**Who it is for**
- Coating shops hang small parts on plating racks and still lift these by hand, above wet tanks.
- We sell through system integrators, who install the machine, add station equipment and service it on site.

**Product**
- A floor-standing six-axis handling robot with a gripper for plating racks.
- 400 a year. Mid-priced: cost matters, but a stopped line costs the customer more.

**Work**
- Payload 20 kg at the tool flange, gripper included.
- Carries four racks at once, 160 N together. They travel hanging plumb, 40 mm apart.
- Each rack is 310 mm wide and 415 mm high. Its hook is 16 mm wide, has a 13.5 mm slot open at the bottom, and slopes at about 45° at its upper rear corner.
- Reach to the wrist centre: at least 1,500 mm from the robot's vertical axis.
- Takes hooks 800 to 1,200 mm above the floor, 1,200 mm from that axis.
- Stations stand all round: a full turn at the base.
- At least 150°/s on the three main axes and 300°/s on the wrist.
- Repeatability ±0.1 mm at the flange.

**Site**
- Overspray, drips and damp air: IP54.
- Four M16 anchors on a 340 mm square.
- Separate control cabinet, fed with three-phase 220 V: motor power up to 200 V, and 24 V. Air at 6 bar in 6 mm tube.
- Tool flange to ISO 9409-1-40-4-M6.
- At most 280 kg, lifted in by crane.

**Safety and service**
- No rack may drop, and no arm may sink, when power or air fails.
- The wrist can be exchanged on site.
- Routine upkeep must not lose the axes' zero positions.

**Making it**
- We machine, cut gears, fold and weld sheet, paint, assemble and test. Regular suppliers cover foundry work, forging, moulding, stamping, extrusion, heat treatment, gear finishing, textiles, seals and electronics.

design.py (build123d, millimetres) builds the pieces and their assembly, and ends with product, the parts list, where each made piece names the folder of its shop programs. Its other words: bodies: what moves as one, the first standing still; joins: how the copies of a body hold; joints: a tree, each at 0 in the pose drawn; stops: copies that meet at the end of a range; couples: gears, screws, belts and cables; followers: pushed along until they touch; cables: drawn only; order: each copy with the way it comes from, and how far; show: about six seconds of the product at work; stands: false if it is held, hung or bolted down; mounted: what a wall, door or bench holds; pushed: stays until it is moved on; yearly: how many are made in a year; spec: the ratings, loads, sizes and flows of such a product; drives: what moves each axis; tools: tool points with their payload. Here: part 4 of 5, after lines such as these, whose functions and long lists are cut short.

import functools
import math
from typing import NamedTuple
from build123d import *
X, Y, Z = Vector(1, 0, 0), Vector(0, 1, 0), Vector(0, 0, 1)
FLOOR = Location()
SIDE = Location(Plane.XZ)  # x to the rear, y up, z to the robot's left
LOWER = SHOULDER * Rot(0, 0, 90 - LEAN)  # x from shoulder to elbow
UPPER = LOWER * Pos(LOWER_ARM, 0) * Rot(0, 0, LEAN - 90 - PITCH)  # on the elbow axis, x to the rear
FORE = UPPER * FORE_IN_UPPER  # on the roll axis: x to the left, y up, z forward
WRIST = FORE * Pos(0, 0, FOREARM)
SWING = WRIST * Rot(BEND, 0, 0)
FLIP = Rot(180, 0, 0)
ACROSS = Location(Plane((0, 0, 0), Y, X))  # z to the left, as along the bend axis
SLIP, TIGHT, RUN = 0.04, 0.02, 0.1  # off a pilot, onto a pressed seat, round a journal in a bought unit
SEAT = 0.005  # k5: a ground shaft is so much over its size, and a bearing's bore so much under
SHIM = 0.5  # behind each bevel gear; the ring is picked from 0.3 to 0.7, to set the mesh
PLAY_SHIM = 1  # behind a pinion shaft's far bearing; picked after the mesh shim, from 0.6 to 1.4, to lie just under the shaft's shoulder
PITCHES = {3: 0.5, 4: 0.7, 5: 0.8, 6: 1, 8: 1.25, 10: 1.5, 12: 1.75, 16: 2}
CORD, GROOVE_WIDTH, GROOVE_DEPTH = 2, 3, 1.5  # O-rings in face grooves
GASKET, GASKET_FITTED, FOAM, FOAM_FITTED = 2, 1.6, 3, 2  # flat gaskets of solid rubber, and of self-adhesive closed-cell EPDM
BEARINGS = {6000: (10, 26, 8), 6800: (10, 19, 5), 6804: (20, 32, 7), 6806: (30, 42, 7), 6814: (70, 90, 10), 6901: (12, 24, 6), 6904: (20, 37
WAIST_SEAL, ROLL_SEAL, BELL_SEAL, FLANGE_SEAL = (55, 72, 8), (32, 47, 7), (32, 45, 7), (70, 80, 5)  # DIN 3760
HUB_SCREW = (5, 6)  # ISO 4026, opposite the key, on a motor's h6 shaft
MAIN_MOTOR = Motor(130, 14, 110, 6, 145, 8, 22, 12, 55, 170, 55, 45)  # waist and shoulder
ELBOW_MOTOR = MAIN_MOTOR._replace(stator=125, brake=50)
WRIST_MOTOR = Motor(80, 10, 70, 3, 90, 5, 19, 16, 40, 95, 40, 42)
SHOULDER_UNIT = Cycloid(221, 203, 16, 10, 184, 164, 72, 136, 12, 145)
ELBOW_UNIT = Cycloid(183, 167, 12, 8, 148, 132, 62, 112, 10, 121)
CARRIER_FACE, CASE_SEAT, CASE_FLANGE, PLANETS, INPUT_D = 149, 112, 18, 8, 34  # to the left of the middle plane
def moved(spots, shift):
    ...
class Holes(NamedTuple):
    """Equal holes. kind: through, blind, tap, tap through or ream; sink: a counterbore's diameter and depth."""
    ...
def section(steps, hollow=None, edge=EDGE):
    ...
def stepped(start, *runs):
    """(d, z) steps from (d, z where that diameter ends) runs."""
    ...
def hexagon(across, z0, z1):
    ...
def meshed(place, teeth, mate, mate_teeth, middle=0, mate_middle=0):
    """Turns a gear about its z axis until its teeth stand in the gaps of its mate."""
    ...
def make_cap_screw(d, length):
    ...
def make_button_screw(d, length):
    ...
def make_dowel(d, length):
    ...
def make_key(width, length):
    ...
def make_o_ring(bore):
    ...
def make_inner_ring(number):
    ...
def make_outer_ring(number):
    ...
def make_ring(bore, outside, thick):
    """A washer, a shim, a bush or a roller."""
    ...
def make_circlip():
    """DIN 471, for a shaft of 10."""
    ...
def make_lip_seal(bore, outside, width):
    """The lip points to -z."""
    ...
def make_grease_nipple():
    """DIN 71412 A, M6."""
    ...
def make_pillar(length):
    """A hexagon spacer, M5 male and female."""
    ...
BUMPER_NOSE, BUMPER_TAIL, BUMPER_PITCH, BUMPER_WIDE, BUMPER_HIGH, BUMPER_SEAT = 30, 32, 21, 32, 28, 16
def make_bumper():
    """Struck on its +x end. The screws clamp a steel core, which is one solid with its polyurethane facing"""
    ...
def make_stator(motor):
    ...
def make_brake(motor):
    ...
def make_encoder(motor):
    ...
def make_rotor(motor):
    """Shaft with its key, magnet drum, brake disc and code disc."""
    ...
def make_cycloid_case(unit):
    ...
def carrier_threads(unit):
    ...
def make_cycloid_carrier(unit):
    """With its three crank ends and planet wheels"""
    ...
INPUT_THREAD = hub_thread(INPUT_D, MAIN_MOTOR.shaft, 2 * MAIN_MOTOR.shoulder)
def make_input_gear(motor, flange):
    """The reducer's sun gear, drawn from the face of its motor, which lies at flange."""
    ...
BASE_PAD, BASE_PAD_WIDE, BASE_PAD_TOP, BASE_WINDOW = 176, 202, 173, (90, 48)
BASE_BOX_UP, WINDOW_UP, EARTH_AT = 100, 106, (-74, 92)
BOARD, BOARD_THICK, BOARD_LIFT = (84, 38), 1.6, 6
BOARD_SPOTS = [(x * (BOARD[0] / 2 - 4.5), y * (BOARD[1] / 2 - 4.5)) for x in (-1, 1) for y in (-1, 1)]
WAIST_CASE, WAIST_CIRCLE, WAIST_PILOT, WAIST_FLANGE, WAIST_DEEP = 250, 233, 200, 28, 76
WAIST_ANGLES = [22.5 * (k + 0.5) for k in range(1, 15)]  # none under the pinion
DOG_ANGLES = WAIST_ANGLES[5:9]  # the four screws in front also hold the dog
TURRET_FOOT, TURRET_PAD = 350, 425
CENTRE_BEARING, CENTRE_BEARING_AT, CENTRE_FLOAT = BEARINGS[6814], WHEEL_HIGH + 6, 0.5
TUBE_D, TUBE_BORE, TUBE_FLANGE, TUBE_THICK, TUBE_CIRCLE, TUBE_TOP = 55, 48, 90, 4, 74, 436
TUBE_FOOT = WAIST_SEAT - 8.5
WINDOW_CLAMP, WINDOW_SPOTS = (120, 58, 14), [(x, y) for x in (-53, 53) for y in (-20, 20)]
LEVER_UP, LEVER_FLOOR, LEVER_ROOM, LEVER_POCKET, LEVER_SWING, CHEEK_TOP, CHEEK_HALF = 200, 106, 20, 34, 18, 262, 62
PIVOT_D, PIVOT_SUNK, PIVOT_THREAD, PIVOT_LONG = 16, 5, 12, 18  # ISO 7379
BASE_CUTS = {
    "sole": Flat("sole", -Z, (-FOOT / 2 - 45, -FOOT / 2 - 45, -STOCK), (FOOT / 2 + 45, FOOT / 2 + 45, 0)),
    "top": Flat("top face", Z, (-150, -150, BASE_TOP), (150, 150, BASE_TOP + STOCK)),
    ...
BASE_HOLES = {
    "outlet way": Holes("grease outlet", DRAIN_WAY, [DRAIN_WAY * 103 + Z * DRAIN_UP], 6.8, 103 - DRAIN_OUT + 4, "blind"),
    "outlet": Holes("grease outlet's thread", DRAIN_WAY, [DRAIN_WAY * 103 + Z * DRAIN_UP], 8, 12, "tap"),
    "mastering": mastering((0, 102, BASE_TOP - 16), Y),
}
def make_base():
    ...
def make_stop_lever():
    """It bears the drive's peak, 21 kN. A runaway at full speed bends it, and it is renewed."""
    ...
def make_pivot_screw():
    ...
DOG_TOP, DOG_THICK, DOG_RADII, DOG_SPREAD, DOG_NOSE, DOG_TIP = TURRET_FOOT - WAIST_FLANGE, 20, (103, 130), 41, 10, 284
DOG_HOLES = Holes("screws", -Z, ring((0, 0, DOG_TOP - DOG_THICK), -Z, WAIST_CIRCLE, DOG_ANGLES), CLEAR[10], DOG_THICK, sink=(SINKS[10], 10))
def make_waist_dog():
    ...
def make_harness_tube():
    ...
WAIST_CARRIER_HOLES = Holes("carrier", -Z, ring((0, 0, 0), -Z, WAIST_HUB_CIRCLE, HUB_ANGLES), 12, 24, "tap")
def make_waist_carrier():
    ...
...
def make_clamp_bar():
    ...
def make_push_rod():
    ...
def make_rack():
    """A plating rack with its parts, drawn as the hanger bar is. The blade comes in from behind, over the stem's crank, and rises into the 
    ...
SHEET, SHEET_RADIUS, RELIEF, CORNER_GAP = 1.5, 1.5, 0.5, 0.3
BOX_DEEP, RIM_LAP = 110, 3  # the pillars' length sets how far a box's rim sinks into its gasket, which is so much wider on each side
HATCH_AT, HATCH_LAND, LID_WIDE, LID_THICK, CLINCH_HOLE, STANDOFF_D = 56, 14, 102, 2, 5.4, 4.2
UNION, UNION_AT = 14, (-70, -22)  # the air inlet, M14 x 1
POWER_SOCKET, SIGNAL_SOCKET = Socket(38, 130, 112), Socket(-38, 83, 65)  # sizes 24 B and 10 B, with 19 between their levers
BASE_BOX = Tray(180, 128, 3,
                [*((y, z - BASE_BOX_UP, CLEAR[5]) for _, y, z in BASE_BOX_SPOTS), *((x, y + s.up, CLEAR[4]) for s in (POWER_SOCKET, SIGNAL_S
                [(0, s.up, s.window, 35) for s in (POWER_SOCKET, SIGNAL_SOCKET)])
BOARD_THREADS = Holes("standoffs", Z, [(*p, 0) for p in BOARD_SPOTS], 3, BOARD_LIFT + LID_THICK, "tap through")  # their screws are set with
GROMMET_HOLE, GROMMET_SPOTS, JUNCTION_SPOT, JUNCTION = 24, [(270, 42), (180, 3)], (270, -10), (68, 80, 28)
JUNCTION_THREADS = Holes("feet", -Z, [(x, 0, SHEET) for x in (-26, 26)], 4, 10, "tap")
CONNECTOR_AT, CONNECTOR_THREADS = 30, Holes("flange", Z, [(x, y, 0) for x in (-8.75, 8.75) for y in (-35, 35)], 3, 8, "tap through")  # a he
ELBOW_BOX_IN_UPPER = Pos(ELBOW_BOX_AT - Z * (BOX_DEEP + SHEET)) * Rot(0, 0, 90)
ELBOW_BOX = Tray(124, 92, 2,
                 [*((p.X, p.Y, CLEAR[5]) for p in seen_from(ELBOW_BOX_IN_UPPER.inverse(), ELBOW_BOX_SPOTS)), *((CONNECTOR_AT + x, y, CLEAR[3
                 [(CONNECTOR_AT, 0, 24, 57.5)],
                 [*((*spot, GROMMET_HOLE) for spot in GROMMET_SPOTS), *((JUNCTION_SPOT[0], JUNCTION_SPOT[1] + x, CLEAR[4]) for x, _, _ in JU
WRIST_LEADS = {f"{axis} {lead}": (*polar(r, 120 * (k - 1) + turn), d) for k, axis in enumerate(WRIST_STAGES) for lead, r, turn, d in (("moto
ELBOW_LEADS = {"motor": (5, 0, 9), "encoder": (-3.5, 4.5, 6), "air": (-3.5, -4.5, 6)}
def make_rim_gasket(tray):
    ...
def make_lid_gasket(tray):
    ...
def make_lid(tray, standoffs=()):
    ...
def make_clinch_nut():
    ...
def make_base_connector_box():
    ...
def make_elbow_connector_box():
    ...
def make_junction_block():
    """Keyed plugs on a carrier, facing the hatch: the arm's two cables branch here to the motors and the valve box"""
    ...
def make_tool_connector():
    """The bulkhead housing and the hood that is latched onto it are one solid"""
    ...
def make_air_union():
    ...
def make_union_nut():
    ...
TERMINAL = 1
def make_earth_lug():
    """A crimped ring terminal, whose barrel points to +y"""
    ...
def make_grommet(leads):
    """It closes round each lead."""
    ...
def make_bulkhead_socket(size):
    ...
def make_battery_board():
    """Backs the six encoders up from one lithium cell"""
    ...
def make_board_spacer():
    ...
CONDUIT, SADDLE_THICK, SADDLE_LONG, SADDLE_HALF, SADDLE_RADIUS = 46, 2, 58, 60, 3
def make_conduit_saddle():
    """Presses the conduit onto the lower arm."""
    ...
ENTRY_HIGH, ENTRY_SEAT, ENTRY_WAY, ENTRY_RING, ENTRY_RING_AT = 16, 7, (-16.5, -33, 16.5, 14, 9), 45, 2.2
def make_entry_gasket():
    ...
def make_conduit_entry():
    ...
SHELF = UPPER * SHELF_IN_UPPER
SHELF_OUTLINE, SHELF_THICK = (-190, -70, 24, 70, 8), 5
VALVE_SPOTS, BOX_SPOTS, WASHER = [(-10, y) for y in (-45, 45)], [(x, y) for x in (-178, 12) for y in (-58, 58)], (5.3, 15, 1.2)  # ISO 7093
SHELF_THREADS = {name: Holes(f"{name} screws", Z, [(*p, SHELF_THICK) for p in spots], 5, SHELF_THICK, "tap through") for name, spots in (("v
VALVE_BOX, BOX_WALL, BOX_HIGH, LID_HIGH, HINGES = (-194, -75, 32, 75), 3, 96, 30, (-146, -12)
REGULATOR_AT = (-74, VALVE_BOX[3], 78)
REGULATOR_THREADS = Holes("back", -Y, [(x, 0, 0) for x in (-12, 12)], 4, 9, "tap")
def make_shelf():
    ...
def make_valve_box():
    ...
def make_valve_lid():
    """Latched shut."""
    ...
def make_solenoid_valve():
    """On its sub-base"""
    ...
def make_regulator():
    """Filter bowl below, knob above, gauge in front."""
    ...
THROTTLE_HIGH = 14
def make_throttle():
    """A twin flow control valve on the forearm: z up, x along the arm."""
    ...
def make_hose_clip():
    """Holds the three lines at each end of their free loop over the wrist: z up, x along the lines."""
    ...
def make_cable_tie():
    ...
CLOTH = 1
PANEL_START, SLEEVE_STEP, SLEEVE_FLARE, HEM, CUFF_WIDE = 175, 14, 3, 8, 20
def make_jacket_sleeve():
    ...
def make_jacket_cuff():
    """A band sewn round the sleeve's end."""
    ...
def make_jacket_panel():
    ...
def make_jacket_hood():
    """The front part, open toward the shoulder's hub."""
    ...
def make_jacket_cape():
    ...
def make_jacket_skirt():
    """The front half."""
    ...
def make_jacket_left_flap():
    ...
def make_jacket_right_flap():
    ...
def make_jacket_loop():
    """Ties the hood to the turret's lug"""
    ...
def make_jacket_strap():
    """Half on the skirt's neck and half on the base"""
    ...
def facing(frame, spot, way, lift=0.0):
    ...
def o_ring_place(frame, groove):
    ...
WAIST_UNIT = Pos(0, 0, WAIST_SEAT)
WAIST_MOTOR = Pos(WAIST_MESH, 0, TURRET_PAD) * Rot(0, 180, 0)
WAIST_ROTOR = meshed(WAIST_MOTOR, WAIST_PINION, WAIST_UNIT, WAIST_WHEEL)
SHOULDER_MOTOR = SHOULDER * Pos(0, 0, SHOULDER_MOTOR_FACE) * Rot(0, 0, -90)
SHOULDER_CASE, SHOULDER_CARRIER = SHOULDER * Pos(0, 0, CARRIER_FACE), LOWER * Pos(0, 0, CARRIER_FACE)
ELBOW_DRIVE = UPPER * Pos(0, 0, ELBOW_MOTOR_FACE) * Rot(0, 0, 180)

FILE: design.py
ELBOW_CASE, ELBOW_CARRIER = UPPER * Pos(0, 0, CARRIER_FACE), LOWER * Pos(*J3, CARRIER_FACE)
MOTORS = {axis: FORE * Pos(*MOTOR_SPOTS[axis], PLATE_BACK) * Rot(0, 0, turn) for axis, turn in (("roll", 180), ("bend", -90), ("twist", -90))}
PINIONS = {axis: meshed(FORE * Pos(*MOTOR_SPOTS[axis]), pinion.teeth, FORE, wheel.teeth) for axis, (wheel, pinion, _) in WRIST_STAGES.items()}
ROTORS = {axis: place * Pos(0, 0, PLATE_BACK) for axis, place in PINIONS.items()}
BEND_INPUT = meshed(WRIST * ACROSS, BEND_BEVEL.teeth, WRIST, BEND_BEVEL.teeth, BEND_BEVEL.back, BEND_BEVEL.back)
CROSS_SHAFT = meshed(WRIST * ACROSS * FLIP, CROSS_BEVEL.teeth, WRIST, CROSS_BEVEL.teeth, CROSS_BEVEL.back, CROSS_BEVEL.back)
CROSS_END = CROSS_SHAFT * Pos(0, 0, -SLANT_OUT) * FLIP
SLANT_START = meshed(SWING * INCLINE * FLIP, SLANT_BEVEL.teeth, CROSS_END, SLANT_BEVEL.teeth, SLANT_BEVEL.back, SLANT_BEVEL.back)
SLANT_SHAFT = SLANT_START * FLIP * Pos(0, 0, SLANT_LONG)
TWIST_GEAR = meshed(SWING * Pos(0, 0, SLANT_AHEAD), TWIST_BEVEL.teeth, SLANT_SHAFT, TWIST_BEVEL.teeth, TWIST_BEVEL.back, TWIST_BEVEL.back)
TWIST_INPUT = TWIST_GEAR * Pos(0, 0, -SLANT_AHEAD)
SMALL_BEARINGS = [FORE * Pos(0, 0, TWIST_SHAFT_START), *(WRIST * ACROSS * Pos(0, 0, x) for x in (SLEEVE_IN, SLEEVE_OUT - FAR_SEAT)), *(SWING * INCLINE * Pos(0, 0, z) for z in (CARRIER_START + PLAY_SHIM, CARRIER_END - 5)),
                  WRIST * Pos(0, 0, INNER_BEARING)]
SEALED_BEARINGS = [WRIST * ACROSS * Pos(0, 0, SUPPORT_AT), WRIST * Pos(0, 0, REAR_BEARING)]
NECK_PLACE = WRIST * Pos(0, 0, NECK_BEARING - BEARINGS[6804][2])
SHIMS = {  # bore and outside: places
    (20, 25): [*(place * Pos(0, 0, NECK_BEARING) for place in (WRIST, BEND_INPUT)), WRIST * Pos(0, 0, NECK_SHOULDER)],
    (12, 16): [WRIST * Pos(0, 0, BEND_BEVEL.front)],
    (10, 13): [CROSS_SHAFT * Pos(0, 0, -SLEEVE_IN), SWING * INCLINE * Pos(0, 0, CARRIER_END), TWIST_GEAR * Pos(0, 0, TWIST_BEVEL.front)],
    (8, 13): [place * Pos(0, 0, SLANT_HUB) for place in (CROSS_END, SLANT_START)],
}
PLAY_SHIMS = [place * Pos(0, 0, SLANT_HUB - PLAY_SHIM) for place in (CROSS_END, SLANT_START)]
LEVER_SEAT = facing(FLOOR, (LEVER_FLOOR, 0, LEVER_UP), X)
BASE_BOX_PLACE = Location(Plane((BASE_PAD + BOX_DEEP + SHEET, 0, BASE_BOX_UP), -Y, -X))  # y up
ELBOW_BOX_PLACE = UPPER * ELBOW_BOX_IN_UPPER
BASE_HATCH, ELBOW_HATCH = BASE_BOX_PLACE * BASE_BOX.hatch, ELBOW_BOX_PLACE * ELBOW_BOX.hatch
UNDER_RIM, ON_GASKET = Pos(0, 0, BOX_DEEP + SHEET - FOAM), Pos(0, 0, FOAM_FITTED)
CLINCH_NUTS = [facing(hatch, p, -Z, SHEET) for hatch, tray in ((BASE_HATCH, BASE_BOX), (ELBOW_HATCH, ELBOW_BOX)) for p in tray.nuts.spots]
REAR_GROMMET, LOWER_GROMMET, JUNCTION_PLACE = (ELBOW_BOX_PLACE * ELBOW_BOX.flap(*spot) for spot in (*GROMMET_SPOTS, JUNCTION_SPOT))
CONNECTOR_PLACE, ELBOW_CLAMP_PLACE = ELBOW_BOX_PLACE * Pos(CONNECTOR_AT, 0), UPPER * Pos(WAY_MOUTH) * Rot(0, 180, 0)
POWER_PLACE, SIGNAL_PLACE = (BASE_BOX_PLACE * Pos(0, s.up) for s in (POWER_SOCKET, SIGNAL_SOCKET))
BOARD_PLACE = BASE_HATCH * Pos(0, 0, FOAM_FITTED - BOARD_LIFT) * FLIP
JAW = GRIPPER * ACROSS
CLAWS = [JAW * Pos(0, 0, x) for x in (GRIPPER_HALF, -GRIPPER_HALF - CLAW_THICK)]
HANGER = JAW * BLADE_IN_JAW
RACKS = [HANGER * Pos(0, 0, -z) for z in HOOKS_AT]
CLAMP_BAR = JAW * Pos(HANGER_DROP, CLAMP_BAR_AT)
GUIDES = [GRIPPER * Pos(0, 0, z) for z in GUIDES_AT]
ARM_CLAMPS = [SIDE * TURRET_CLAMP, LOWER * HUB_CLAMP]
BUMPERS = [*(SIDE * place for place in SHOULDER_STOPS), *(LOWER * place for place in ELBOW_STOPS)]
*THROTTLES, HOSE_CLIP = (FORE * Location(Plane((0, VALVE_BOSS_UP, z), Z, Y)) for z in (*VALVE_BOSSES[1:], CLIP_BOSS))
GRIPPER_CLIP = SWING * Location(Plane(WEDGE_CUTS["clip"].spots[0], Z, -X))
# The loop bows forward and to the right, clear of the fork: each of its stations has a body, a frame, a point, and the way that the lines run there.
LOOP = [("upper arm", FORE, (-28, 120, 650), (-2, 1, 6)), ("wrist", WRIST, (-85, 134, -30), (-4, 0.2, 8)), ("swing", SWING, (-170, 130, -80), (-2, 7, 6)),
        ("swing", SWING, (-165, 158, 25), (3, -3, 9)), ("flange", SWING, (-62, 42, 158), (4, -5, 6))]
LOOP_PLACES = [frame * Location(Plane(spot, X - Vector(way).normalized() * Vector(way).normalized().X, way)) for _, frame, spot, way in LOOP]
NIPPLES = [facing(frame, spot, holes.way, -holes.sink[1] if holes.sink else 0) for frame, holes in
           ((SIDE, TURRET_CUTS["waist grease"]), (SIDE, TURRET_CUTS["shoulder grease"]), (FORE, BELL_CUTS["grease"]), (SWING, SWING_CUTS["grease"]), (UPPER, ELBOW_HOLES["grease"])) for spot in holes.spots]
DOWELS = [*(facing(UPPER, p, X, -8) for p in ELBOW_CUTS["dowels"].spots), facing(SWING, FLANGE_CUTS["dowel"].spots[0], Z, -6)]
SMALL_DOWELS = [SWING * Pos(POST_DOWEL) * Pos(0, 0, -6), *(facing(SWING, (COVER_SEAT + EAR_THICK, *p), -X) for p in EAR_DOWELS)]  # the carrier's are flush with its ears


class Screws(NamedTuple):
    """A set of screws that clamp a thickness of grip onto the threads of holes."""

    body: str
    frame: Location
    holes: Holes
    grip: float
    length: int
    kind: str = "Screw"

    @property
    def piece(self):
        return f"{self.kind} M{self.holes.d}x{self.length}"

    @property
    def places(self):
        return [facing(self.frame, spot, self.holes.way, self.grip) for spot in self.holes.spots]


def set_screw(body, frame, holes, reach):
    """Its tip bears on a shaft that lies reach under the mouth of its hole."""
    return Screws(body, frame, holes, HUB_SCREW[1] - reach, HUB_SCREW[1], "Set screw")


def on_motor_shaft(body, frame, holes, motor):
    return set_screw(body, frame, holes, -holes.spots[0][0] - (motor.shaft - 2 * SEAT) / 2)


def plug(body, frame, holes, sunk=1):
    """A threaded plug with sealant, so far under the mouth of its hole."""
    return Screws(body, frame, holes, -sunk, holes.d, "Plug")


def some(holes, which):
    return holes._replace(spots=[holes.spots[k] for k in which])


def pillar_ends(holes):
    return holes._replace(spots=moved(holes.spots, holes.way * BOX_DEEP))


# Each gear room has an inlet and an outlet for its grease; the outlet's plug comes out before the gun goes on.
SCREWS = {
    "tube": Screws("base", FLOOR, BASE_CUTS["tube screws"], TUBE_THICK, 12),
    "waist carrier": Screws("base", WAIST_UNIT, WAIST_CARRIER_HOLES, BASE_CUTS["carrier"].depth - BASE_CUTS["carrier"].sink[1], 55),
    "waist plug": plug("base", FLOOR, BASE_HOLES["outlet"]),
    "window clamp": Screws("base", FLOOR, BASE_CUTS["clamp"], WINDOW_CLAMP[2], 20),
    "board": Screws("base", BOARD_PLACE, BOARD_THREADS, BOARD_THICK, 10),
    "base lid": Screws("base", BASE_HATCH, BASE_BOX.nuts, FOAM_FITTED + LID_THICK, 10, "Button screw"),
    "base box": Screws("base", FLOOR, pillar_ends(BASE_CUTS["box"]), SHEET, 12),
    "power socket": Screws("base", POWER_PLACE, POWER_SOCKET.threads, SHEET, 8),
    "signal socket": Screws("base", SIGNAL_PLACE, SIGNAL_SOCKET.threads, SHEET, 8),
    "earth": Screws("base", FLOOR, BASE_CUTS["earth"], TERMINAL, 10),
    "harness clamp": Screws("turret", SIDE, TURRET_CUTS["clamp"], GRIP_TOP - TURRET_PAD, 35),
    "waist case": Screws("turret", SIDE, some(TURRET_CUTS["case"], [k for k, a in enumerate(WAIST_ANGLES) if a not in DOG_ANGLES]), WAIST_FLANGE, 45),
    "dog": Screws("turret", SIDE, some(TURRET_CUTS["case"], map(WAIST_ANGLES.index, DOG_ANGLES)), WAIST_FLANGE + DOG_THICK - DOG_HOLES.sink[1], 55),
    "turret clamp": Screws("turret", SIDE, TURRET_HOLES["clamp"], ARM_CLAMP[2], 40),
    "waist motor": Screws("turret", SIDE, TURRET_CUTS["waist motor screws"], MAIN_MOTOR.flange, 30),
    "shoulder case": Screws("turret", SIDE, TURRET_CUTS["shoulder case"], CASE_FLANGE, 35),
    "shoulder motor": Screws("turret", SIDE, TURRET_CUTS["shoulder motor screws"], MAIN_MOTOR.flange, 30),
    "shoulder stops": Screws("turret", SIDE, TURRET_CUTS["stops"], BUMPER_SEAT, 40),
    "shoulder hub": Screws("lower arm", SHOULDER_CARRIER, carrier_threads(SHOULDER_UNIT), ARM_SCREW_SEAT - CARRIER_FACE, 45),
    "elbow hub": Screws("lower arm", ELBOW_CARRIER, carrier_threads(ELBOW_UNIT), ARM_SCREW_SEAT - CARRIER_FACE, 45),
    "elbow stops": Screws("lower arm", LOWER, ARM_CUTS["stops"], BUMPER_SEAT, 40),
    "hub clamp": Screws("lower arm", LOWER, ARM_CUTS["harness"], ARM_CLAMP[2], 40),
    "panel": Screws("lower arm", LOWER, ARM_CUTS["panel"], CLOTH, 10, "Button screw"),
    "saddle": Screws("lower arm", LOWER, ARM_CUTS["clamp"], SADDLE_THICK, 12),
    "shoulder plug": Screws("lower arm", LOWER, ARM_CUTS["shoulder grease"], 0, 10, "Button screw"),
    "elbow plug": Screws("lower arm", LOWER, ARM_CUTS["elbow grease"], 0, 10, "Button screw"),
    "elbow case": Screws("upper arm", UPPER, ELBOW_CUTS["case"], CASE_FLANGE, 35),
    "elbow motor": Screws("upper arm", UPPER, ELBOW_CUTS["elbow motor screws"], ELBOW_MOTOR.flange, 30),
    "forearm": Screws("upper arm", UPPER, ELBOW_CUTS["forearm"], FLANGE_THICK, 30),
    "roll housing": Screws("upper arm", FORE, FOREARM_CUTS["bell"], BELL_FLOOR, 25),
    "roll unit": Screws("upper arm", FORE, BELL_CUTS["unit"], ROLL_FLANGE, 25),
    "plate": Screws("upper arm", UPPER, ELBOW_CUTS["plate"], PLATE_THICK - PLATE_CUTS["screws"].sink[1], 20),
    **{f"{axis} motor": Screws("upper arm", FORE, PLATE_CUTS[f"{axis} motor screws"], WRIST_MOTOR.flange, 18) for axis in WRIST_STAGES},
    "gear case plug": Screws("upper arm", UPPER, ELBOW_CUTS["grease"], 0, 10, "Button screw"),
    "entry": Screws("upper arm", UPPER, ELBOW_CUTS["entry"], ENTRY_SEAT + GASKET_FITTED, 16),
    "elbow box": Screws("upper arm", UPPER, pillar_ends(ELBOW_HOLES["box"]), SHEET, 12),
    "elbow clamp": Screws("upper arm", UPPER, ELBOW_HOLES["clamp"], ELBOW_CLAMP[2], 20),
    "elbow lid": Screws("upper arm", ELBOW_HATCH, ELBOW_BOX.nuts, FOAM_FITTED + LID_THICK, 10, "Button screw"),
    "junction": Screws("upper arm", JUNCTION_PLACE, JUNCTION_THREADS, SHEET, 10, "Button screw"),
    "connector": Screws("upper arm", CONNECTOR_PLACE, CONNECTOR_THREADS, SHEET, 10),
    "shelf": Screws("upper arm", UPPER, ELBOW_CUTS["shelf"], SHELF_THICK, 16),
    "valve box": Screws("upper arm", SHELF, SHELF_THREADS["box"], BOX_WALL + WASHER[2], 10),
    "roll plug": plug("upper arm", FORE, BELL_HOLES["outlet"], 2),
    "roll vent": plug("upper arm", FORE, BELL_HOLES["vent"], 2),
    "valve": Screws("upper arm", SHELF, SHELF_THREADS["valve"], BOX_WALL + 8, 16),
    "regulator": Screws("upper arm", SHELF * Pos(REGULATOR_AT), REGULATOR_THREADS, BOX_WALL, 10),
    "throttles": Screws("upper arm", FORE, some(FOREARM_CUTS["bosses"], (1, 2, 3)), THROTTLE_HIGH, 20),
    "wrist": Screws("wrist", FORE, ROLL_THREADS, WRIST_FLANGE_THICK, 20),
    "neck plugs": plug("wrist", WRIST, WRIST_CUTS["plugs"], 2.5),
    "nose plug": plug("wrist", WRIST, WRIST_HOLES["outlet"], 4),
    "bend hub": Screws("wrist", WRIST, WRIST_CUTS["bend"], BEND_HUB_HOLES.depth - BEND_HUB_HOLES.sink[1], 40),
    "bend cover": Screws("swing", SWING, SWING_CUTS["bend"], BEND_SEAT - BEND_FACE + BEND_COVER_CUTS["screws"].depth, 35),
    "bend plug": Screws("swing", SWING * ACROSS, BEND_COVER_CUTS["grease"], 0, 10, "Button screw"),
    "carrier": Screws("swing", SWING, SWING_CUTS["ears"], EAR_THICK, 16),
    "cover": Screws("swing", SWING, SWING_CUTS["cover"], COVER_HIGH_CLAMP, 35),
    "cover toe": Screws("swing", SWING, SWING_CUTS["cover toe"], COVER_CLAMP, 16),
    "cover plug": plug("swing", SWING * ACROSS, COVER_OUTLET),
    "twist unit": Screws("swing", SWING, SWING_CUTS["twist"], TWIST_FLANGE + 4, 20),
    "tool flange": Screws("flange", SWING, TWIST_THREADS, 4.5, 10),
    "adapter": Screws("flange", SWING, FLANGE_CUTS["tool"], 4.5, 16),
    "post": Screws("flange", SWING, ADAPTER_CUTS["post"], POST_FLANGE, 16),
    "wedge": Screws("flange", SWING, POST_CUTS["wedge"], WEDGE_SCREW_SEAT - POST_END - 4, 35),
    "gripper clip": Screws("flange", SWING, WEDGE_CUTS["clip"], THROTTLE_HIGH, 20),
    "cylinder": Screws("flange", SWING, WEDGE_CUTS["cylinder"], CYLINDER_LONG + HEAD_THICK, 90),
    "left claw": Screws("flange", GRIPPER, HEAD_CUTS["claw 1"], CLAW_THICK, 20),
    "right claw": Screws("flange", GRIPPER, HEAD_CUTS["claw -1"], CLAW_THICK, 20),
    **{f"{side} guide {k + 1}": Screws("flange", place, GUIDE_CUTS[f"claw {s}"], CLAW_THICK, 16) for side, s in (("left", 1), ("right", -1)) for k, place in enumerate(GUIDES)},
    "push block": Screws("clamp", GRIPPER, PUSH_ROD_CUTS["block"], PUSH_BLOCK_LONG - 1, 35),
    "hanger": Screws("flange", HANGER, HANGER_THREADS, BLADE_FOOT - CLAW_SOLE, 16),
    "clamp bar": set_screw("clamp", JAW, PUSH_BLOCK_CUTS["set screw"], HANGER_DROP - PUSH_BLOCK_OUTLINE[0] - (CLAMP_BAR_D - SLIP) / 2),
    "waist gear": on_motor_shaft("waist rotor", WAIST_ROTOR, WAIST_GEAR.threads[0], MAIN_MOTOR),
    "shoulder gear": on_motor_shaft("shoulder rotor", SHOULDER_MOTOR, INPUT_THREAD, MAIN_MOTOR),
    "elbow gear": on_motor_shaft("elbow rotor", ELBOW_DRIVE, INPUT_THREAD, ELBOW_MOTOR),
    **{f"{axis} gear": on_motor_shaft(f"{axis} rotor", PINIONS[axis], pinion.threads[0], WRIST_MOTOR) for axis, (_, pinion, _) in WRIST_STAGES.items()},
}


def make_set_screw(d, length):
    with BuildPart() as screw:
        revolve(section(stepped(-length, (d, 0))), Axis.Z)
        add(hexagon(d / 2, -d / 2, 0), mode=Mode.SUBTRACT)
    return screw.part


def screws(piece):
    """Every copy of that screw, in the order of SCREWS."""
    sets = [s for s in SCREWS.values() if s.piece == piece]
    shape = {"Screw": make_cap_screw, "Button screw": make_button_screw, "Set screw": make_set_screw, "Plug": make_set_screw}[sets[0].kind](sets[0].holes.d, sets[0].length)
    return [place * shape for s in sets for place in s.places]


def screw_names(label):
    before = list(SCREWS.values())[: list(SCREWS).index(label)]
    first = sum(len(s.holes.spots) for s in before if s.piece == SCREWS[label].piece)
    return [f"{SCREWS[label].piece}-{first + k + 1}" for k in range(len(SCREWS[label].holes.spots))]


def copies(shape, places):
    return [place * shape for place in places]


if __name__ == "__main__":
    assembly = Compound(children=[
        FLOOR * make_base(),  # Base-1
        Pos(0, 0, TUBE_FOOT) * make_harness_tube(),  # Harness tube-1
        WAIST_UNIT * make_waist_carrier(),  # Waist reducer carrier-1
        WAIST_UNIT * make_waist_case(),  # Waist reducer case-1
        WAIST_UNIT * make_centre_gear(),  # Waist reducer centre gear-1
        Pos(0, 0, CENTRE_BEARING_AT) * make_inner_ring(6814),  # Centre bearing inner ring-1
        Pos(0, 0, CENTRE_BEARING_AT) * make_outer_ring(6814),  # Centre bearing outer ring-1
        BASE_BOX_PLACE * make_base_connector_box(),  # Base connector box-1
        BASE_BOX_PLACE * UNDER_RIM * make_rim_gasket(BASE_BOX),  # Base rim gasket-1
        BASE_HATCH * make_lid_gasket(BASE_BOX),  # Base lid gasket-1
        BASE_HATCH * ON_GASKET * make_lid(BASE_BOX, BOARD_SPOTS),  # Base box lid-1
        *copies(make_clinch_nut(), CLINCH_NUTS),  # Clinch nut
        SIGNAL_PLACE * make_bulkhead_socket(SIGNAL_SOCKET),  # Bulkhead socket-1
        POWER_PLACE * make_bulkhead_socket(POWER_SOCKET),  # Power socket-1
        facing(FLOOR, (BASE_PAD, 0, WINDOW_UP), X) * make_window_clamp(),  # Window clamp-1
        LEVER_SEAT * Rot(0, 0, LEVER_SWING) * make_stop_lever(),  # Stop lever-1
        LEVER_SEAT * make_pivot_screw(),  # Pivot screw-1
        FLOOR * make_waist_dog(),  # Waist dog-1
        BOARD_PLACE * make_battery_board(),  # Battery board-1
        *copies(make_board_spacer(), [facing(BOARD_PLACE, p, Z, -BOARD_THREADS.depth) for p in BOARD_THREADS.spots]),  # Board spacer

        *copies(make_pillar(BOX_DEEP), [facing(f, p, h.way) for f, h in ((FLOOR, BASE_CUTS["box"]), (UPPER, ELBOW_HOLES["box"])) for p in h.spots]),  # Pillar
        BASE_BOX_PLACE * Pos(*UNION_AT) * make_air_union(),  # Air union-1
        BASE_BOX_PLACE * Pos(*UNION_AT, SHEET) * make_union_nut(),  # Union nut-1
        facing(FLOOR, BASE_CUTS["earth"].spots[0], X) * make_earth_lug(),  # Earth lug-1
        SIDE * make_turret(),  # Turret-1
        FLOOR * make_harness_clamp(),  # Harness clamp-1
        *copies(make_arm_clamp(), ARM_CLAMPS),  # Arm clamp
        Pos(0, 0, TURRET_PAD - WAIST_SEAL[2]) * make_lip_seal(*WAIST_SEAL),  # Waist seal-1
        *copies(make_stator(MAIN_MOTOR), [WAIST_MOTOR, SHOULDER_MOTOR]),  # Main motor stator
        *copies(make_brake(MAIN_MOTOR), [WAIST_MOTOR, SHOULDER_MOTOR]),  # Main motor brake
        *copies(make_encoder(MAIN_MOTOR), [WAIST_MOTOR, SHOULDER_MOTOR]),  # Main motor encoder
        *copies(make_rotor(MAIN_MOTOR), [WAIST_ROTOR, SHOULDER_MOTOR]),  # Main motor rotor
        WAIST_ROTOR * make_waist_pinion(),  # Waist pinion-1
        SHOULDER_CASE * make_cycloid_case(SHOULDER_UNIT),  # Shoulder reducer case-1
        SHOULDER_CARRIER * make_cycloid_carrier(SHOULDER_UNIT),  # Shoulder reducer carrier-1
        SHOULDER_MOTOR * make_input_gear(MAIN_MOTOR, SHOULDER_MOTOR_FACE),  # Shoulder reducer input gear-1
        *copies(make_bumper(), BUMPERS),  # Bumper
        LOWER * make_lower_arm(),  # Lower arm-1
        LOWER * Pos(CLAMP_AT, 0, ARM_OUT) * make_conduit_saddle(),  # Conduit saddle-1
        ELBOW_CASE * make_cycloid_case(ELBOW_UNIT),  # Elbow reducer case-1
        ELBOW_CARRIER * make_cycloid_carrier(ELBOW_UNIT),  # Elbow reducer carrier-1
        ELBOW_DRIVE * make_input_gear(ELBOW_MOTOR, ELBOW_MOTOR_FACE),  # Elbow reducer input gear-1
        ELBOW_DRIVE * make_stator(ELBOW_MOTOR),  # Elbow motor stator-1
        ELBOW_DRIVE * make_brake(ELBOW_MOTOR),  # Elbow motor brake-1
        ELBOW_DRIVE * make_encoder(ELBOW_MOTOR),  # Elbow motor encoder-1
        ELBOW_DRIVE * make_rotor(ELBOW_MOTOR),  # Elbow motor rotor-1
        UPPER * make_elbow_housing(),  # Elbow housing-1
        UPPER * Pos(*ENTRY_AT, CASE_LEFT) * make_conduit_entry(),  # Conduit entry-1
        UPPER * Pos(ENTRY_FLOOR) * make_entry_gasket(),  # Entry gasket-1
        UPPER * Pos(*ENTRY_AT, CASE_LEFT + ENTRY_HIGH + ENTRY_RING_AT) * make_o_ring(ENTRY_RING),  # Conduit O-ring-1
        ELBOW_BOX_PLACE * make_elbow_connector_box(),  # Elbow connector box-1
        ELBOW_BOX_PLACE * UNDER_RIM * make_rim_gasket(ELBOW_BOX),  # Elbow rim gasket-1
        ELBOW_HATCH * make_lid_gasket(ELBOW_BOX),  # Elbow lid gasket-1
        ELBOW_HATCH * ON_GASKET * make_lid(ELBOW_BOX),  # Elbow box lid-1
        ELBOW_CLAMP_PLACE * make_elbow_clamp(),  # Elbow clamp-1
        REAR_GROMMET * make_grommet(WRIST_LEADS),  # Grommet-1
        LOWER_GROMMET * make_grommet(ELBOW_LEADS),  # Lower grommet-1
        JUNCTION_PLACE * make_junction_block(),  # Junction block-1
        CONNECTOR_PLACE * make_tool_connector(),  # Tool connector-1
        FORE * make_motor_plate(),  # Motor plate-1
        *copies(make_stator(WRIST_MOTOR), MOTORS.values()),  # Wrist motor stator
        *copies(make_brake(WRIST_MOTOR), MOTORS.values()),  # Wrist motor brake
        *copies(make_encoder(WRIST_MOTOR), MOTORS.values()),  # Wrist motor encoder
        *copies(make_rotor(WRIST_MOTOR), ROTORS.values()),  # Wrist motor rotor
        PINIONS["roll"] * make_roll_pinion(),  # Roll pinion-1
        PINIONS["bend"] * make_bend_pinion(),  # Bend pinion-1
        PINIONS["twist"] * make_twist_pinion(),  # Twist pinion-1
        FORE * make_roll_wheel(),  # Roll wheel-1
        FORE * make_bend_wheel(),  # Bend wheel-1
        FORE * make_twist_wheel(),  # Twist wheel-1
        FORE * make_roll_shaft(),  # Roll shaft-1
        FORE * make_bend_shaft(),  # Bend shaft-1
        FORE * make_twist_shaft(),  # Twist shaft-1
        FORE * Pos(0, 0, STEADY_AT) * make_steady_ring(),  # Steady ring-1
        WRIST * make_bend_gear_shaft(),  # Bend gear shaft-1
        WRIST * make_twist_gear_shaft(),  # Twist gear shaft-1
        WRIST * Pos(0, 0, CIRCLIP_FACE) * make_ring(10 + SLIP, 13, CLIP_SHIM),  # Circlip shim-1
        WRIST * Pos(0, 0, CIRCLIP_FACE - 1) * make_circlip(),  # Circlip-1
        *copies(make_key(3, 10), [FORE * key.place for key in (*ROLL_KEYS, TWIST_KEY)]),  # Key
        *copies(make_key(3, 8), [FORE * BEND_KEY.place, WRIST * BEND_GEAR_KEY.place, BEND_INPUT * BEND_GEAR_KEY.place, TWIST_INPUT * TWIST_GEAR_KEY.place]),  # Short key
        *copies(make_key(2, 6), [CROSS_SHAFT * CROSS_KEY.place, SLANT_SHAFT * SLANT_KEY.place]),  # Small key
        *copies(make_ring(20 + SLIP, 25, SHIM), SHIMS[20, 25]),  # Shim 20x25
        *copies(make_ring(12 + SLIP, 16, SHIM), SHIMS[12, 16]),  # Shim 12x16
        *copies(make_ring(10 + SLIP, 13, SHIM), SHIMS[10, 13]),  # Shim 10x13
        *copies(make_ring(8 + SLIP, 13, SHIM), SHIMS[8, 13]),  # Shim 8x13
        *copies(make_ring(10 + SLIP, 13, PLAY_SHIM), PLAY_SHIMS),  # Play shim
        FORE * Pos(0, 0, ROLL_BEARING_AT) * make_inner_ring(6906),  # Roll bearing inner ring-1
        FORE * Pos(0, 0, ROLL_BEARING_AT) * make_outer_ring(6906),  # Roll bearing outer ring-1
        FORE * Pos(0, 0, ROLL_BEARING_AT + BEARINGS[6906][2]) * make_lip_seal(*ROLL_SEAL),  # Roll seal-1
        FORE * Pos(0, 0, ROLL_WHEEL.h0) * make_inner_ring(6904),  # Bend bearing inner ring-1
        FORE * Pos(0, 0, ROLL_WHEEL.h0) * make_outer_ring(6904),  # Bend bearing outer ring-1
        FORE * Pos(0, 0, BEND_WHEEL.h0) * make_inner_ring(6000),  # Twist bearing inner ring-1
        FORE * Pos(0, 0, BEND_WHEEL.h0) * make_outer_ring(6000),  # Twist bearing outer ring-1
        *copies(make_inner_ring(6800), SMALL_BEARINGS),  # Small bearing inner ring
        *copies(make_outer_ring(6800), SMALL_BEARINGS),  # Small bearing outer ring
        FORE * make_forearm(),  # Forearm-1
        FORE * make_roll_housing(),  # Roll housing-1
        FORE * Pos(0, 0, FOREARM_END + BELL_FLOOR) * FLIP * make_lip_seal(*BELL_SEAL),  # Roll housing seal-1
        FORE * make_roll_case(),  # Roll reducer case-1
        FORE * make_roll_output(),  # Roll reducer output-1
        FORE * make_roll_input(),  # Roll reducer input-1
        WRIST * make_wrist_housing(),  # Wrist housing-1
        WRIST * Pos(0, 0, NOSE_FACE) * make_end_cover(),  # End cover-1
        NECK_PLACE * make_inner_ring(6804),  # Neck bearing inner ring-1
        NECK_PLACE * make_outer_ring(6804),  # Neck bearing outer ring-1
        WRIST * Pos(0, 0, HEAD_BEARING) * make_inner_ring(6901),  # Head bearing inner ring-1
        WRIST * Pos(0, 0, HEAD_BEARING) * make_outer_ring(6901),  # Head bearing outer ring-1
        *copies(make_bend_bevel_gear(), [WRIST, BEND_INPUT]),  # Bend bevel gear
        CROSS_SHAFT * make_cross_shaft(),  # Cross shaft-1
        WRIST * ACROSS * make_cross_shaft_sleeve(),  # Cross shaft sleeve-1
        *copies(make_slant_bevel_gear(), [CROSS_END, SLANT_START]),  # Slant bevel gear
        SLANT_SHAFT * make_inclined_shaft(),  # Inclined shaft-1
        SWING * INCLINE * make_shaft_carrier(),  # Shaft carrier-1
        TWIST_GEAR * make_twist_bevel_gear(),  # Twist bevel gear-1
        WRIST * ACROSS * make_bend_hub(),  # Bend reducer hub-1
        SWING * ACROSS * make_bend_output(),  # Bend reducer output-1
        BEND_INPUT * make_bend_input(),  # Bend reducer input-1
        SWING * make_swing_body(),  # Swing body-1
        *copies(make_inner_ring(6806), SEALED_BEARINGS),  # Support bearing inner ring
        *copies(make_outer_ring(6806), SEALED_BEARINGS),  # Support bearing outer ring
        SWING * ACROSS * make_bend_cover(),  # Bend cover-1
        SWING * ACROSS * make_slant_cover(),  # Slant cover-1
        SWING * make_twist_case(),  # Twist reducer case-1
        SWING * make_twist_output(),  # Twist reducer output-1
        TWIST_INPUT * make_twist_input(),  # Twist reducer input-1
        SWING * make_seal_ring(),  # Seal ring-1
        SWING * Pos(0, 0, SEAL_RING_BACK + 1) * make_lip_seal(*FLANGE_SEAL),  # Flange seal-1
        SWING * make_tool_flange(),  # Tool flange-1
        SWING * make_gripper_adapter(),  # Gripper adapter-1
        SWING * make_gripper_post(),  # Gripper post-1
        SWING * make_gripper_wedge(),  # Gripper wedge-1
        GRIPPER * make_cylinder_barrel(),  # Cylinder barrel-1
        GRIPPER * make_cylinder_rod(),  # Cylinder rod-1
        facing(GRIPPER, (0, GRIPPER_HALF, PORTS[0]), Y) * make_check_valve(),  # Check valve-1
        *copies(make_rod_guide(), GUIDES),  # Rod guide
        *copies(make_ring(PUSH_D + 0.02, BUSH_D, GUIDE_THICK), GUIDES),  # Guide bush
        GRIPPER * make_gripper_head(),  # Gripper head-1
        *copies(make_claw(), CLAWS),  # Claw
        HANGER * make_hanger_bar(),  # Hanger bar-1
        GRIPPER * make_push_rod(),  # Push rod-1
        JAW * make_push_block(),  # Push block-1
        CLAMP_BAR * make_clamp_bar(),  # Clamp bar-1
        *copies(make_ring(ROLLER_BORE, ROLLER_D, ROLLER_WIDE), [CLAMP_BAR * Pos(0, 0, z - ROLLER_WIDE / 2) for z in HOOKS_AT]),  # Clamp roller
        *copies(make_rack(), RACKS),  # Rack
        SHELF * make_shelf(),  # Shelf-1
        SHELF * make_valve_box(),  # Valve box-1
        SHELF * make_valve_lid(),  # Valve box lid-1
        *copies(make_ring(*WASHER), [SHELF * Pos(*p, SHELF_THICK + BOX_WALL) for p in BOX_SPOTS]),  # Washer
        SHELF * make_solenoid_valve(),  # Solenoid valve-1
        SHELF * Pos(REGULATOR_AT) * make_regulator(),  # Filter regulator-1
        *copies(make_throttle(), THROTTLES),  # Throttle valve
        *copies(make_hose_clip(), [HOSE_CLIP, GRIPPER_CLIP]),  # Hose clip
        *copies(make_cable_tie(), LOOP_PLACES[1:3]),  # Cable tie
        LOWER * make_jacket_sleeve(),  # Jacket sleeve-1
        LOWER * make_jacket_cuff(),  # Jacket cuff-1
        LOWER * Pos(0, 0, ARM_IN - CLOTH) * make_jacket_panel(),  # Jacket panel-1
        FLOOR * make_jacket_hood(),  # Jacket hood-1
        FLOOR * make_jacket_cape(),  # Jacket cape-1
        FLOOR * make_jacket_skirt(),  # Jacket skirt-1
        FLOOR * make_jacket_left_flap(),  # Jacket left flap-1
        FLOOR * make_jacket_right_flap(),  # Jacket right flap-1
        FLOOR * make_jacket_loop(),  # Jacket loop-1
        FLOOR * make_jacket_strap(),  # Jacket strap-1
        *copies(make_dowel(6, 16), DOWELS),  # Dowel
        *copies(make_dowel(4, 12), SMALL_DOWELS),  # Small dowel
        *copies(make_grease_nipple(), NIPPLES),  # Grease nipple
        o_ring_place(FLOOR, BASE_CUTS["groove"]) * make_o_ring(BASE_CUTS["groove"].bore),  # Base O-ring-1
        o_ring_place(FLOOR, BASE_CUTS["tube groove"]) * make_o_ring(BASE_CUTS["tube groove"].bore),  # Tube O-ring-1
        o_ring_place(SIDE, TURRET_CUTS["groove"]) * make_o_ring(TURRET_CUTS["groove"].bore),  # Waist O-ring-1
        o_ring_place(SIDE, TURRET_CUTS["shoulder groove"]) * make_o_ring(TURRET_CUTS["shoulder groove"].bore),  # Shoulder O-ring-1
        o_ring_place(UPPER, ELBOW_CUTS["groove"]) * make_o_ring(ELBOW_CUTS["groove"].bore),  # Elbow O-ring-1
        o_ring_place(LOWER, ARM_CUTS["shoulder groove"]) * make_o_ring(ARM_CUTS["shoulder groove"].bore),  # Hub O-ring-1
        o_ring_place(LOWER, ARM_CUTS["elbow groove"]) * make_o_ring(ARM_CUTS["elbow groove"].bore),  # Head O-ring-1
        *copies(make_o_ring(MAIN_MOTOR.pilot + 4), [o_ring_place(f, cuts[f"{axis} motor groove"]) for f, cuts, axis in ((SIDE, TURRET_CUTS, "waist"), (UPPER, ELBOW_CUTS, "elbow"))]),  # Main motor O-ring
        SHOULDER_MOTOR * Pos(0, 0, GROOVE_DEPTH - CORD / 2) * make_o_ring(MAIN_MOTOR.pilot),  # Shoulder motor O-ring-1
        *copies(make_o_ring(WRIST_MOTOR.pilot + 4), [o_ring_place(FORE, PLATE_CUTS[f"{axis} motor groove"]) for axis in WRIST_STAGES]),  # Wrist motor O-ring
        o_ring_place(SWING * ACROSS, BEND_COVER_CUTS["groove"]) * make_o_ring(BEND_COVER_CUTS["groove"].bore),  # Bend O-ring-1
        o_ring_place(SWING, SWING_CUTS["groove"]) * make_o_ring(SWING_CUTS["groove"].bore),  # Twist O-ring-1
        *screws("Screw M3x10"),  # Screw M3x10
        *screws("Screw M4x8"),  # Screw M4x8
        *screws("Screw M4x10"),  # Screw M4x10
        *screws("Screw M4x12"),  # Screw M4x12
        *screws("Screw M4x16"),  # Screw M4x16
        *screws("Screw M4x20"),  # Screw M4x20
        *screws("Screw M4x35"),  # Screw M4x35
        *screws("Screw M5x10"),  # Screw M5x10
        *screws("Screw M5x12"),  # Screw M5x12
        *screws("Screw M5x16"),  # Screw M5x16
        *screws("Screw M5x18"),  # Screw M5x18
        *screws("Screw M5x20"),  # Screw M5x20
        *screws("Screw M5x25"),  # Screw M5x25
        *screws("Screw M5x35"),  # Screw M5x35
        *screws("Screw M5x40"),  # Screw M5x40
        *screws("Screw M5x90"),  # Screw M5x90
        *screws("Screw M6x10"),  # Screw M6x10
        *screws("Screw M6x12"),  # Screw M6x12
        *screws("Screw M6x16"),  # Screw M6x16
        *screws("Screw M6x20"),  # Screw M6x20
        *screws("Screw M6x25"),  # Screw M6x25
        *screws("Screw M8x30"),  # Screw M8x30
        *screws("Screw M8x35"),  # Screw M8x35
        *screws("Screw M10x35"),  # Screw M10x35
        *screws("Screw M10x40"),  # Screw M10x40
        *screws("Screw M10x45"),  # Screw M10x45
        *screws("Screw M10x55"),  # Screw M10x55
        *screws("Screw M12x35"),  # Screw M12x35
        *screws("Screw M12x45"),  # Screw M12x45
        *screws("Screw M12x55"),  # Screw M12x55
        *screws("Button screw M4x10"),  # Button screw M4x10
        *screws("Button screw M5x10"),  # Button screw M5x10
        *screws("Button screw M8x10"),  # Button screw M8x10
        *screws("Set screw M5x6"),  # Set screw M5x6
        *screws("Plug M6x6"),  # Plug M6x6
        *screws("Plug M8x8"),  # Plug M8x8
    ])

# ---------------------------------------------------------------- the product
BEIGE, BLACK, CLOTH_GREY, BOX_GREY = "#e0c48c paint", "#1c1c20 paint", "#84847e fabric", "#d4d6c6 plastic"
# The aluminium castings are A356-T6: the foundry heat treats them before they are machined
IRON, ALLOY, BAR, GEAR_STEEL, SHAFT_STEEL = "ductile iron", "aluminium A356", "aluminium 6061-T6", "case-hardening steel 16MnCr5", "alloy steel 42CrMo4"
MADE = {
    "Base": ("cast iron", BEIGE), "Turret": (IRON, BEIGE), "Lower arm": (IRON, BEIGE), "Elbow housing": (ALLOY, BEIGE), "Forearm": (ALLOY, BEIGE),
    "Roll housing": (ALLOY, BEIGE), "Wrist housing": (ALLOY, BEIGE), "Swing body": (ALLOY, BEIGE), "Slant cover": (ALLOY, BEIGE),
    "Motor plate": (BAR, BEIGE), "Bend cover": (BAR, BEIGE), "Seal ring": (BAR, BEIGE), "Shaft carrier": (BAR, "aluminium"),
    "Harness tube": ("steel C45", "steel"), "Cross shaft sleeve": ("steel C45", "steel"), "Tool flange": ("steel C45", "nickel"),
    **{name: (GEAR_STEEL, "steel") for name in ("Waist pinion", "Roll pinion", "Bend pinion", "Twist pinion", "Roll wheel", "Bend wheel", "Twist wheel", "Bend bevel gear",
                                                "Twist gear shaft", "Slant bevel gear", "Twist bevel gear", "Cross shaft", "Inclined shaft")},
    **{name: (SHAFT_STEEL, "steel") for name in ("Roll shaft", "Bend shaft", "Twist shaft", "Bend gear shaft")},
    **{name: ("steel C45", BLACK) for name in ("Stop lever", "Waist dog")},
    **{name: (BAR, "#8a8680 anodised aluminium") for name in ("Gripper adapter", "Gripper post", "Gripper wedge", "Claw", "Push block")},
    "Gripper head": (BAR, "aluminium"), "Rod guide": (BAR, "aluminium"), "Shelf": ("aluminium 5052-H32", "aluminium"),
    **{name: ("stainless steel 303", "stainless steel") for name in ("Hanger bar", "Clamp bar", "Push rod")},
    **{name: ("steel DC01", BLACK) for name in ("Base connector box", "Elbow connector box", "Conduit saddle")},
    "Conduit entry": ("PA12", "black plastic"), "Battery board": ("FR4", "green plastic"),
    **{name: ("fabric", CLOTH_GREY) for name in ("Jacket sleeve", "Jacket panel", "Jacket hood", "Jacket cape", "Jacket skirt", "Jacket left flap", "Jacket right flap")},
    **{name: ("steel DC01", BLACK) for name in ("Base box lid", "Elbow box lid")},
    **{name: ("foam", "light grey rubber") for name in ("Base rim gasket", "Base lid gasket", "Elbow rim gasket", "Elbow lid gasket")}, "Entry gasket": ("rubber EPDM", "black rubber"),
}


def point(frame, spot=(0, 0, 0)):
    return [round(v, 4) for v in (frame * Pos(spot)).position]


def heading(frame, way):
    return [round(v, 7) for v in (frame * Pos(Vector(way).normalized())).position - frame.position]


def threads(holes):
    return [{"male": False, "d": holes.d, "pitch": PITCHES[holes.d], "from": list(Vector(p)), "to": list(Vector(p) - holes.way * holes.depth)} for p in holes.spots]


def stud(d, z0, z1):
    return {"male": True, "d": d, "pitch": PITCHES[d], "from": [0, 0, z0], "to": [0, 0, z1]}


def bought(name, finish, grams, material="steel", **more):
    return {"bought": name, "finish": finish, "material": material, "grams": grams, **more}


def unit(prefix, name, **parts):
    """The parts of one bought unit: part=(finish, grams, threads)."""
    return {f"{prefix} {part.replace('_', ' ')}": bought(name, finish, grams, **({"threads": threads(more[0])} if more else {})) for part, (finish, grams, *more) in parts.items()}


def servo(prefix, name, stator, rotor, brake, encoder):
    return unit(prefix, f"AC servo motor 200 V {name}, with shaft oil seal, 24 V holding brake, absolute encoder and thermistor as thermal protector", stator=(BLACK, stator), rotor=("steel", rotor), brake=(BLACK, brake), encoder=("black plastic", encoder))


def rings(prefix, name, inner, outer):
    return {f"{prefix} inner ring": bought(name, "steel", inner), f"{prefix} outer ring": bought(name, "steel", outer)}


# The faces without a groove (motor plate, roll unit, bend unit's hub, slant cover, seal ring) get liquid gasket
GROOVES = {"Base": BASE_CUTS["groove"], "Tube": BASE_CUTS["tube groove"], "Waist": TURRET_CUTS["groove"], "Shoulder": TURRET_CUTS["shoulder groove"], "Elbow": ELBOW_CUTS["groove"], "Hub": ARM_CUTS["shoulder groove"], "Head": ARM_CUTS["elbow groove"],
           "Main motor": TURRET_CUTS["waist motor groove"], "Wrist motor": PLATE_CUTS["roll motor groove"], "Bend": BEND_COVER_CUTS["groove"], "Twist": SWING_CUTS["groove"]}
BOUGHT = {
    **servo("Main motor", "3 kW 9.5 N m, 130 flange, 3000 rpm rated and 5000 at most", 6800, 2600, 1700, 400),
    **servo("Elbow motor", "1.5 kW 4.8 N m, 130 flange, 3000 rpm rated and 5000 at most", 4300, 1600, 1400, 400),
    **servo("Wrist motor", "0.6 kW 1.9 N m, 80 flange, 3000 rpm rated and 6000 at most", 1750, 650, 650, 150),
    **unit("Waist reducer", "hollow cycloidal reducer, size 100C, 36.75:1, 980 N m", case=("blackened steel", 9000), carrier=("steel", 10500, WAIST_CARRIER_HOLES), centre_gear=("steel", 2600)),
    **unit("Shoulder reducer", "cycloidal reducer, size 125N, 145:1, 1225 N m", case=("blackened steel", 4400), carrier=("steel", 9500, carrier_threads(SHOULDER_UNIT)), input_gear=("steel", 650, INPUT_THREAD)),
    **unit("Elbow reducer", "cycloidal reducer, size 60N, 121:1, 600 N m", case=("blackened steel", 2800), carrier=("steel", 6100, carrier_threads(ELBOW_UNIT)), input_gear=("steel", 250, INPUT_THREAD)),
    **unit("Roll reducer", "hollow high-torque strain wave reducer unit, size 32, 50:1, 99 N m", case=(BEIGE, 2200), output=(BEIGE, 1500, ROLL_THREADS), input=("steel", 600)),
    **unit("Bend reducer", "high-torque strain wave reducer unit, size 25, 80:1, 82 N m", hub=("steel", 900), output=(BEIGE, 450), input=("steel", 350)),
    **unit("Twist reducer", "flat strain wave reducer unit, size 25, 50:1, 27 N m", case=("steel", 560), output=("steel", 330, TWIST_THREADS), input=("steel", 110)),
    **rings("Small bearing", "sealed ball bearing 6800-2RS C3, 10 x 19 x 5", 2, 3),
    **rings("Head bearing", "ball bearing 6901 C3, 12 x 24 x 6", 4, 7),
    **rings("Twist bearing", "ball bearing 6000 C3, 10 x 26 x 8", 6, 13),
    **rings("Bend bearing", "ball bearing 6904 C3, 20 x 37 x 9", 13, 23),
    **{f"Neck bearing {ring} ring": {"bought": "BEARING 6804"} for ring in ("inner", "outer")},
    **rings("Centre bearing", "ball bearing 6814, 70 x 90 x 10", 55, 80),
    **rings("Roll bearing", "ball bearing 6906, 30 x 47 x 9", 17, 28),
    **rings("Support bearing", "sealed ball bearing 6806-2RS, 30 x 42 x 7", 9, 15),
    **{f"Shim {bore}x{outside}": bought(f"shim ring {bore} x {outside} x {SHIM}", "steel", round(0.0031 * (outside**2 - bore**2), 1)) for bore, outside in SHIMS},
    "Circlip shim": bought(f"shim ring 10 x 13 x {CLIP_SHIM}, from a set of 0.4 to 1.6", "steel", 0.4),
    "Play shim": bought(f"shim ring 10 x 13 x {PLAY_SHIM}, from a set of 0.6 to 1.4 in steps of 0.05", "steel", 0.4),
    "Steady ring": bought(f"split guide ring {STEADY_GROOVE.floor} x {BEND_SHAFT_BORE} x {STEADY_LONG}, bronze-filled PTFE", "#5a4632 plastic", 1.7, "PTFE", flexible=True),
    "Circlip": bought("circlip DIN 471 10 x 1", "blackened steel", 0.4, "spring steel", flexible=True),
    "End cover": bought("end cover {} x {}, rubber on a steel shell".format(*END_COVER), "black rubber", 7, "rubber NBR"),

    **{f"{name} seal": bought("shaft seal DIN 3760 {} x {} x {}".format(*size), "black rubber", grams, "rubber NBR") for name, size, grams in (("Waist", WAIST_SEAL, 20), ("Roll", ROLL_SEAL, 10), ("Roll housing", BELL_SEAL, 9), ("Flange", FLANGE_SEAL, 9))},
    **{f"{name} O-ring": {"bought": f"ORING {groove.bore:g}x{CORD}", "material": "rubber NBR"} for name, groove in GROOVES.items()},
    "Shoulder motor O-ring": {"bought": f"ORING {MAIN_MOTOR.pilot}x{CORD}", "material": "rubber NBR"},
    "Conduit O-ring": {"bought": f"ORING {ENTRY_RING}x{CORD}", "material": "rubber NBR"},
    "Key": bought("parallel key DIN 6885 A 3 x 3 x 10", "steel", 0.7),
    "Short key": bought("parallel key DIN 6885 A 3 x 3 x 8", "steel", 0.5),
    "Small key": bought("parallel key DIN 6885 A 2 x 2 x 6", "steel", 0.2),
    "Dowel": {"bought": "ISO2338 6x16"},
    "Small dowel": {"bought": "ISO2338 4x12"},
    "Grease nipple": bought("grease nipple DIN 71412 A M6", "zinc steel", 3, threads=[stud(6, 0, -5.5)]),
    "Pillar": bought(f"hexagon spacer M5 x {BOX_DEEP}, male and female", "zinc steel", 47, threads=[stud(5, 0, -8), *threads(Holes("end", Z, [(0, 0, BOX_DEEP)], 5, 12))]),
    "Board spacer": {"bought": f"STANDOFF M3x{BOARD_THREADS.depth}"},
    "Clinch nut": {"bought": "CLINCH M4"},
    "Bumper": bought("steel stop block 62 x 32 x 28 on two hollow spigots, with a bonded polyurethane facing", "#6e1410 plastic", 330),
    "Pivot screw": bought("shoulder screw ISO 7379 16 x 25, M12", "blackened steel", 90, threads=[stud(PIVOT_THREAD, -PIVOT_SUNK, -PIVOT_SUNK - PIVOT_LONG)]),
    "Washer": bought("large washer ISO 7093 M5", "zinc steel", 1.5),
    "Grommet": bought(f"slit sealing grommet for six cables and a {GROMMET_HOLE} hole, IP54", "black rubber", 2, "rubber CR"),
    "Lower grommet": bought(f"slit sealing grommet for three cables and a {GROMMET_HOLE} hole, IP54", "black rubber", 3, "rubber CR"),
    "Air union": bought("bulkhead push-in union M14 x 1 for 6 mm tube, 10 bar", "nickel", 28, "brass", threads=[{**stud(12, 0, 18), "d": UNION, "pitch": 1}]),
    "Union nut": bought("lock nut M14 x 1, 17 across flats", "nickel", 4, "brass", threads=[{**stud(12, 0, 5), "male": False, "d": UNION, "pitch": 1}]),
    "Earth lug": bought("ring terminal M6 for a 2.5 mm2 earth wire", "zinc steel", 2, "copper"),
    "Harness clamp": bought("split cable clamp with a rubber insert for seven cables", "black plastic", 60, "PA6"),
    "Window clamp": bought("cable entry frame with split grommets and strain relief for seven cables, IP54", "black plastic", 90, "PA6"),
    "Elbow clamp": bought("cable entry frame with split grommets and strain relief for three cables, IP54", "black plastic", 45, "PA6"),
    "Arm clamp": bought("split cable clamp with a rubber insert for three cables", "black plastic", 28, "PA6"),
    "Hose clip": bought("cable clip for two 6 mm tubes and an 8 mm cable", "black plastic", 6, "PA6"),
    "Cable tie": bought("cable tie 100 x 4", "white plastic", 0.4, "PA6", flexible=True),
    "Bulkhead socket": bought("keyed heavy-duty bulkhead connector 10 B, 42 poles and earth, 10 A 250 V, IP65", "grey paint", 190, "aluminium A380", threads=threads(SIGNAL_SOCKET.threads)),
    "Power socket": bought("keyed modular bulkhead connector 24 B, 6 poles of 70 A, 3 of 40 A, 16 of 16 A and earth, 400 V, IP65", "grey paint", 420, "aluminium A380", threads=threads(POWER_SOCKET.threads)),
    "Junction block": bought("terminal block with keyed plug connectors, 48 poles, 25 A 400 V", "grey plastic", 190, "PA6-GF30", threads=threads(JUNCTION_THREADS)),
    "Tool connector": bought("heavy-duty bulkhead connector of size 10 A with its hood, 10 poles and earth, 250 V, IP65", "grey paint", 160, "aluminium A380", threads=threads(CONNECTOR_THREADS)),
    "Valve box": bought("hinged enclosure 226 x 150 x 126 with cable glands", BOX_GREY, 380, "ABS"),
    "Valve box lid": bought("hinged enclosure 226 x 150 x 126 with cable glands", BOX_GREY, 230, "ABS"),
    "Solenoid valve": bought("5/2 solenoid valve 24 V 1 W with spring return, on its sub-base", "aluminium", 210, "aluminium A380"),
    "Filter regulator": bought("filter regulator G1/8 with gauge, 10 bar", "light grey paint", 240, "aluminium A380", threads=threads(REGULATOR_THREADS)),
    "Throttle valve": bought("twin in-line flow control valve for 6 mm tube", "grey plastic", 30, "PBT-GF30"),
    "Cylinder barrel": bought("compact air cylinder, 50 bore, 25 stroke, with reed switches", "#4a403c anodised aluminium", 480, BAR,
                              threads=[{"male": False, "d": PORT_THREAD, "pitch": 0.907, "from": [0, GRIPPER_HALF, PORTS[0]], "to": [0, GRIPPER_HALF - 6, PORTS[0]]}]),
    "Check valve": bought("pilot-operated non-return valve G1/8 for 6 mm tube, 10 bar", "nickel", 24, "brass", threads=[{**stud(10, 0, -5), "d": PORT_THREAD, "pitch": 0.907}]),
    "Guide bush": bought("wrapped bronze bush 20 x 23 x 15, lined with PTFE", "bronze", 12, "bronze"),
    "Clamp roller": bought(f"polyurethane sleeve {ROLLER_BORE} x {ROLLER_D} x {ROLLER_WIDE}, 90 Shore A", "black rubber", 6, "polyurethane rubber"),
    "Cylinder rod": bought("compact air cylinder, 50 bore, 25 stroke, with reed switches", "chrome", 220, threads=[stud(10, ROD_END, ROD_END + 14)]),
    "Jacket strap": bought("hook-and-loop strap, 20 wide, 700 long", "black fabric", 10, "fabric"),
    "Jacket cuff": bought(f"webbing, {CUFF_WIDE} wide, 350 long", "#a4a49c fabric", 6, "fabric"),
    "Jacket loop": bought("hook-and-loop strap, 20 wide, 200 long", "black fabric", 5, "fabric"),
    "Rack": bought("plating rack with 70 caps", "chrome", 1900, "stainless steel 304", prop=True),
    **{s.piece: {"bought": f"{ {'Screw': 'ISO4762', 'Button screw': 'ISO7380', 'Set screw': 'ISO4026'}[s.kind]} M{s.holes.d}x{s.length}"} for s in SCREWS.values() if s.kind != "Plug"},
    **{f"Plug M{d}x{d}": bought(f"grease plug M{d} x {d} with a hexagon socket and a sealant patch", "blackened steel", round(d**3 / 220, 1), threads=[stud(d, 0, -d)]) for d in (6, 8)},
}


def named(text):
    """'Key 1 2, Turret' gives Key-1, Key-2 and Turret-1."""
    out = []
    for words in map(str.split, text.split(", ")):
        piece = " ".join(word for word in words if not word.isdigit())
        out += [f"{piece}-{n}" for n in [word for word in words if word.isdigit()] or [1]]
    return out


def motor_case(prefix, numbers):
    return ", ".join(f"{prefix} motor {part} {numbers}" for part in ("stator", "brake", "encoder"))


BODIES = {
    "base": "Base",
    "stop lever": "Stop lever",
    "turret": f"Turret, Waist dog, Harness clamp, Arm clamp 1, Waist reducer case, Centre bearing outer ring, Waist seal, Waist O-ring, {motor_case('Main', '1 2')}, Main motor O-ring 1, Shoulder motor O-ring, Shoulder reducer case, Shoulder O-ring, Bumper 1 2, Grease nipple 1 2 3 4, Jacket hood, Jacket cape, Jacket loop",
    "centre gear": "Waist reducer centre gear, Centre bearing inner ring",
    "waist rotor": "Main motor rotor 1, Waist pinion",
    "shoulder rotor": "Main motor rotor 2, Shoulder reducer input gear",
    "lower arm": "Lower arm, Shoulder reducer carrier, Elbow reducer carrier, Hub O-ring, Head O-ring, Bumper 3 4, Arm clamp 2, Conduit saddle, Jacket sleeve, Jacket cuff, Jacket panel",
    "elbow rotor": "Elbow motor rotor, Elbow reducer input gear",
    "upper arm": f"Elbow housing, Elbow reducer case, Elbow O-ring, {motor_case('Elbow', '1')}, Main motor O-ring 2, Conduit entry, Entry gasket, Conduit O-ring, Motor plate, Dowel 1 2, "
                 "Elbow connector box, Elbow rim gasket, Elbow lid gasket, Elbow box lid, Clinch nut 7 8 9 10, Elbow clamp, Junction block, Tool connector, Pillar 5 6 7, Grommet, Lower grommet, "
                 f"{motor_case('Wrist', '1 2 3')}, Wrist motor O-ring 1 2 3, Roll bearing outer ring, Roll seal, Small bearing outer ring 1, Forearm, Roll housing, Roll housing seal, Roll reducer case, Grease nipple 5 7, "
                 "Shelf, Valve box, Valve box lid, Washer 1 2 3 4, Solenoid valve, Filter regulator, Throttle valve 1 2, Hose clip",
    "roll rotor": "Wrist motor rotor 1, Roll pinion",
    "bend rotor": "Wrist motor rotor 2, Bend pinion",
    "twist rotor": "Wrist motor rotor 3, Twist pinion",
    "roll shaft": "Roll shaft, Roll wheel, Key 1 2, Roll bearing inner ring, Bend bearing outer ring, Roll reducer input",
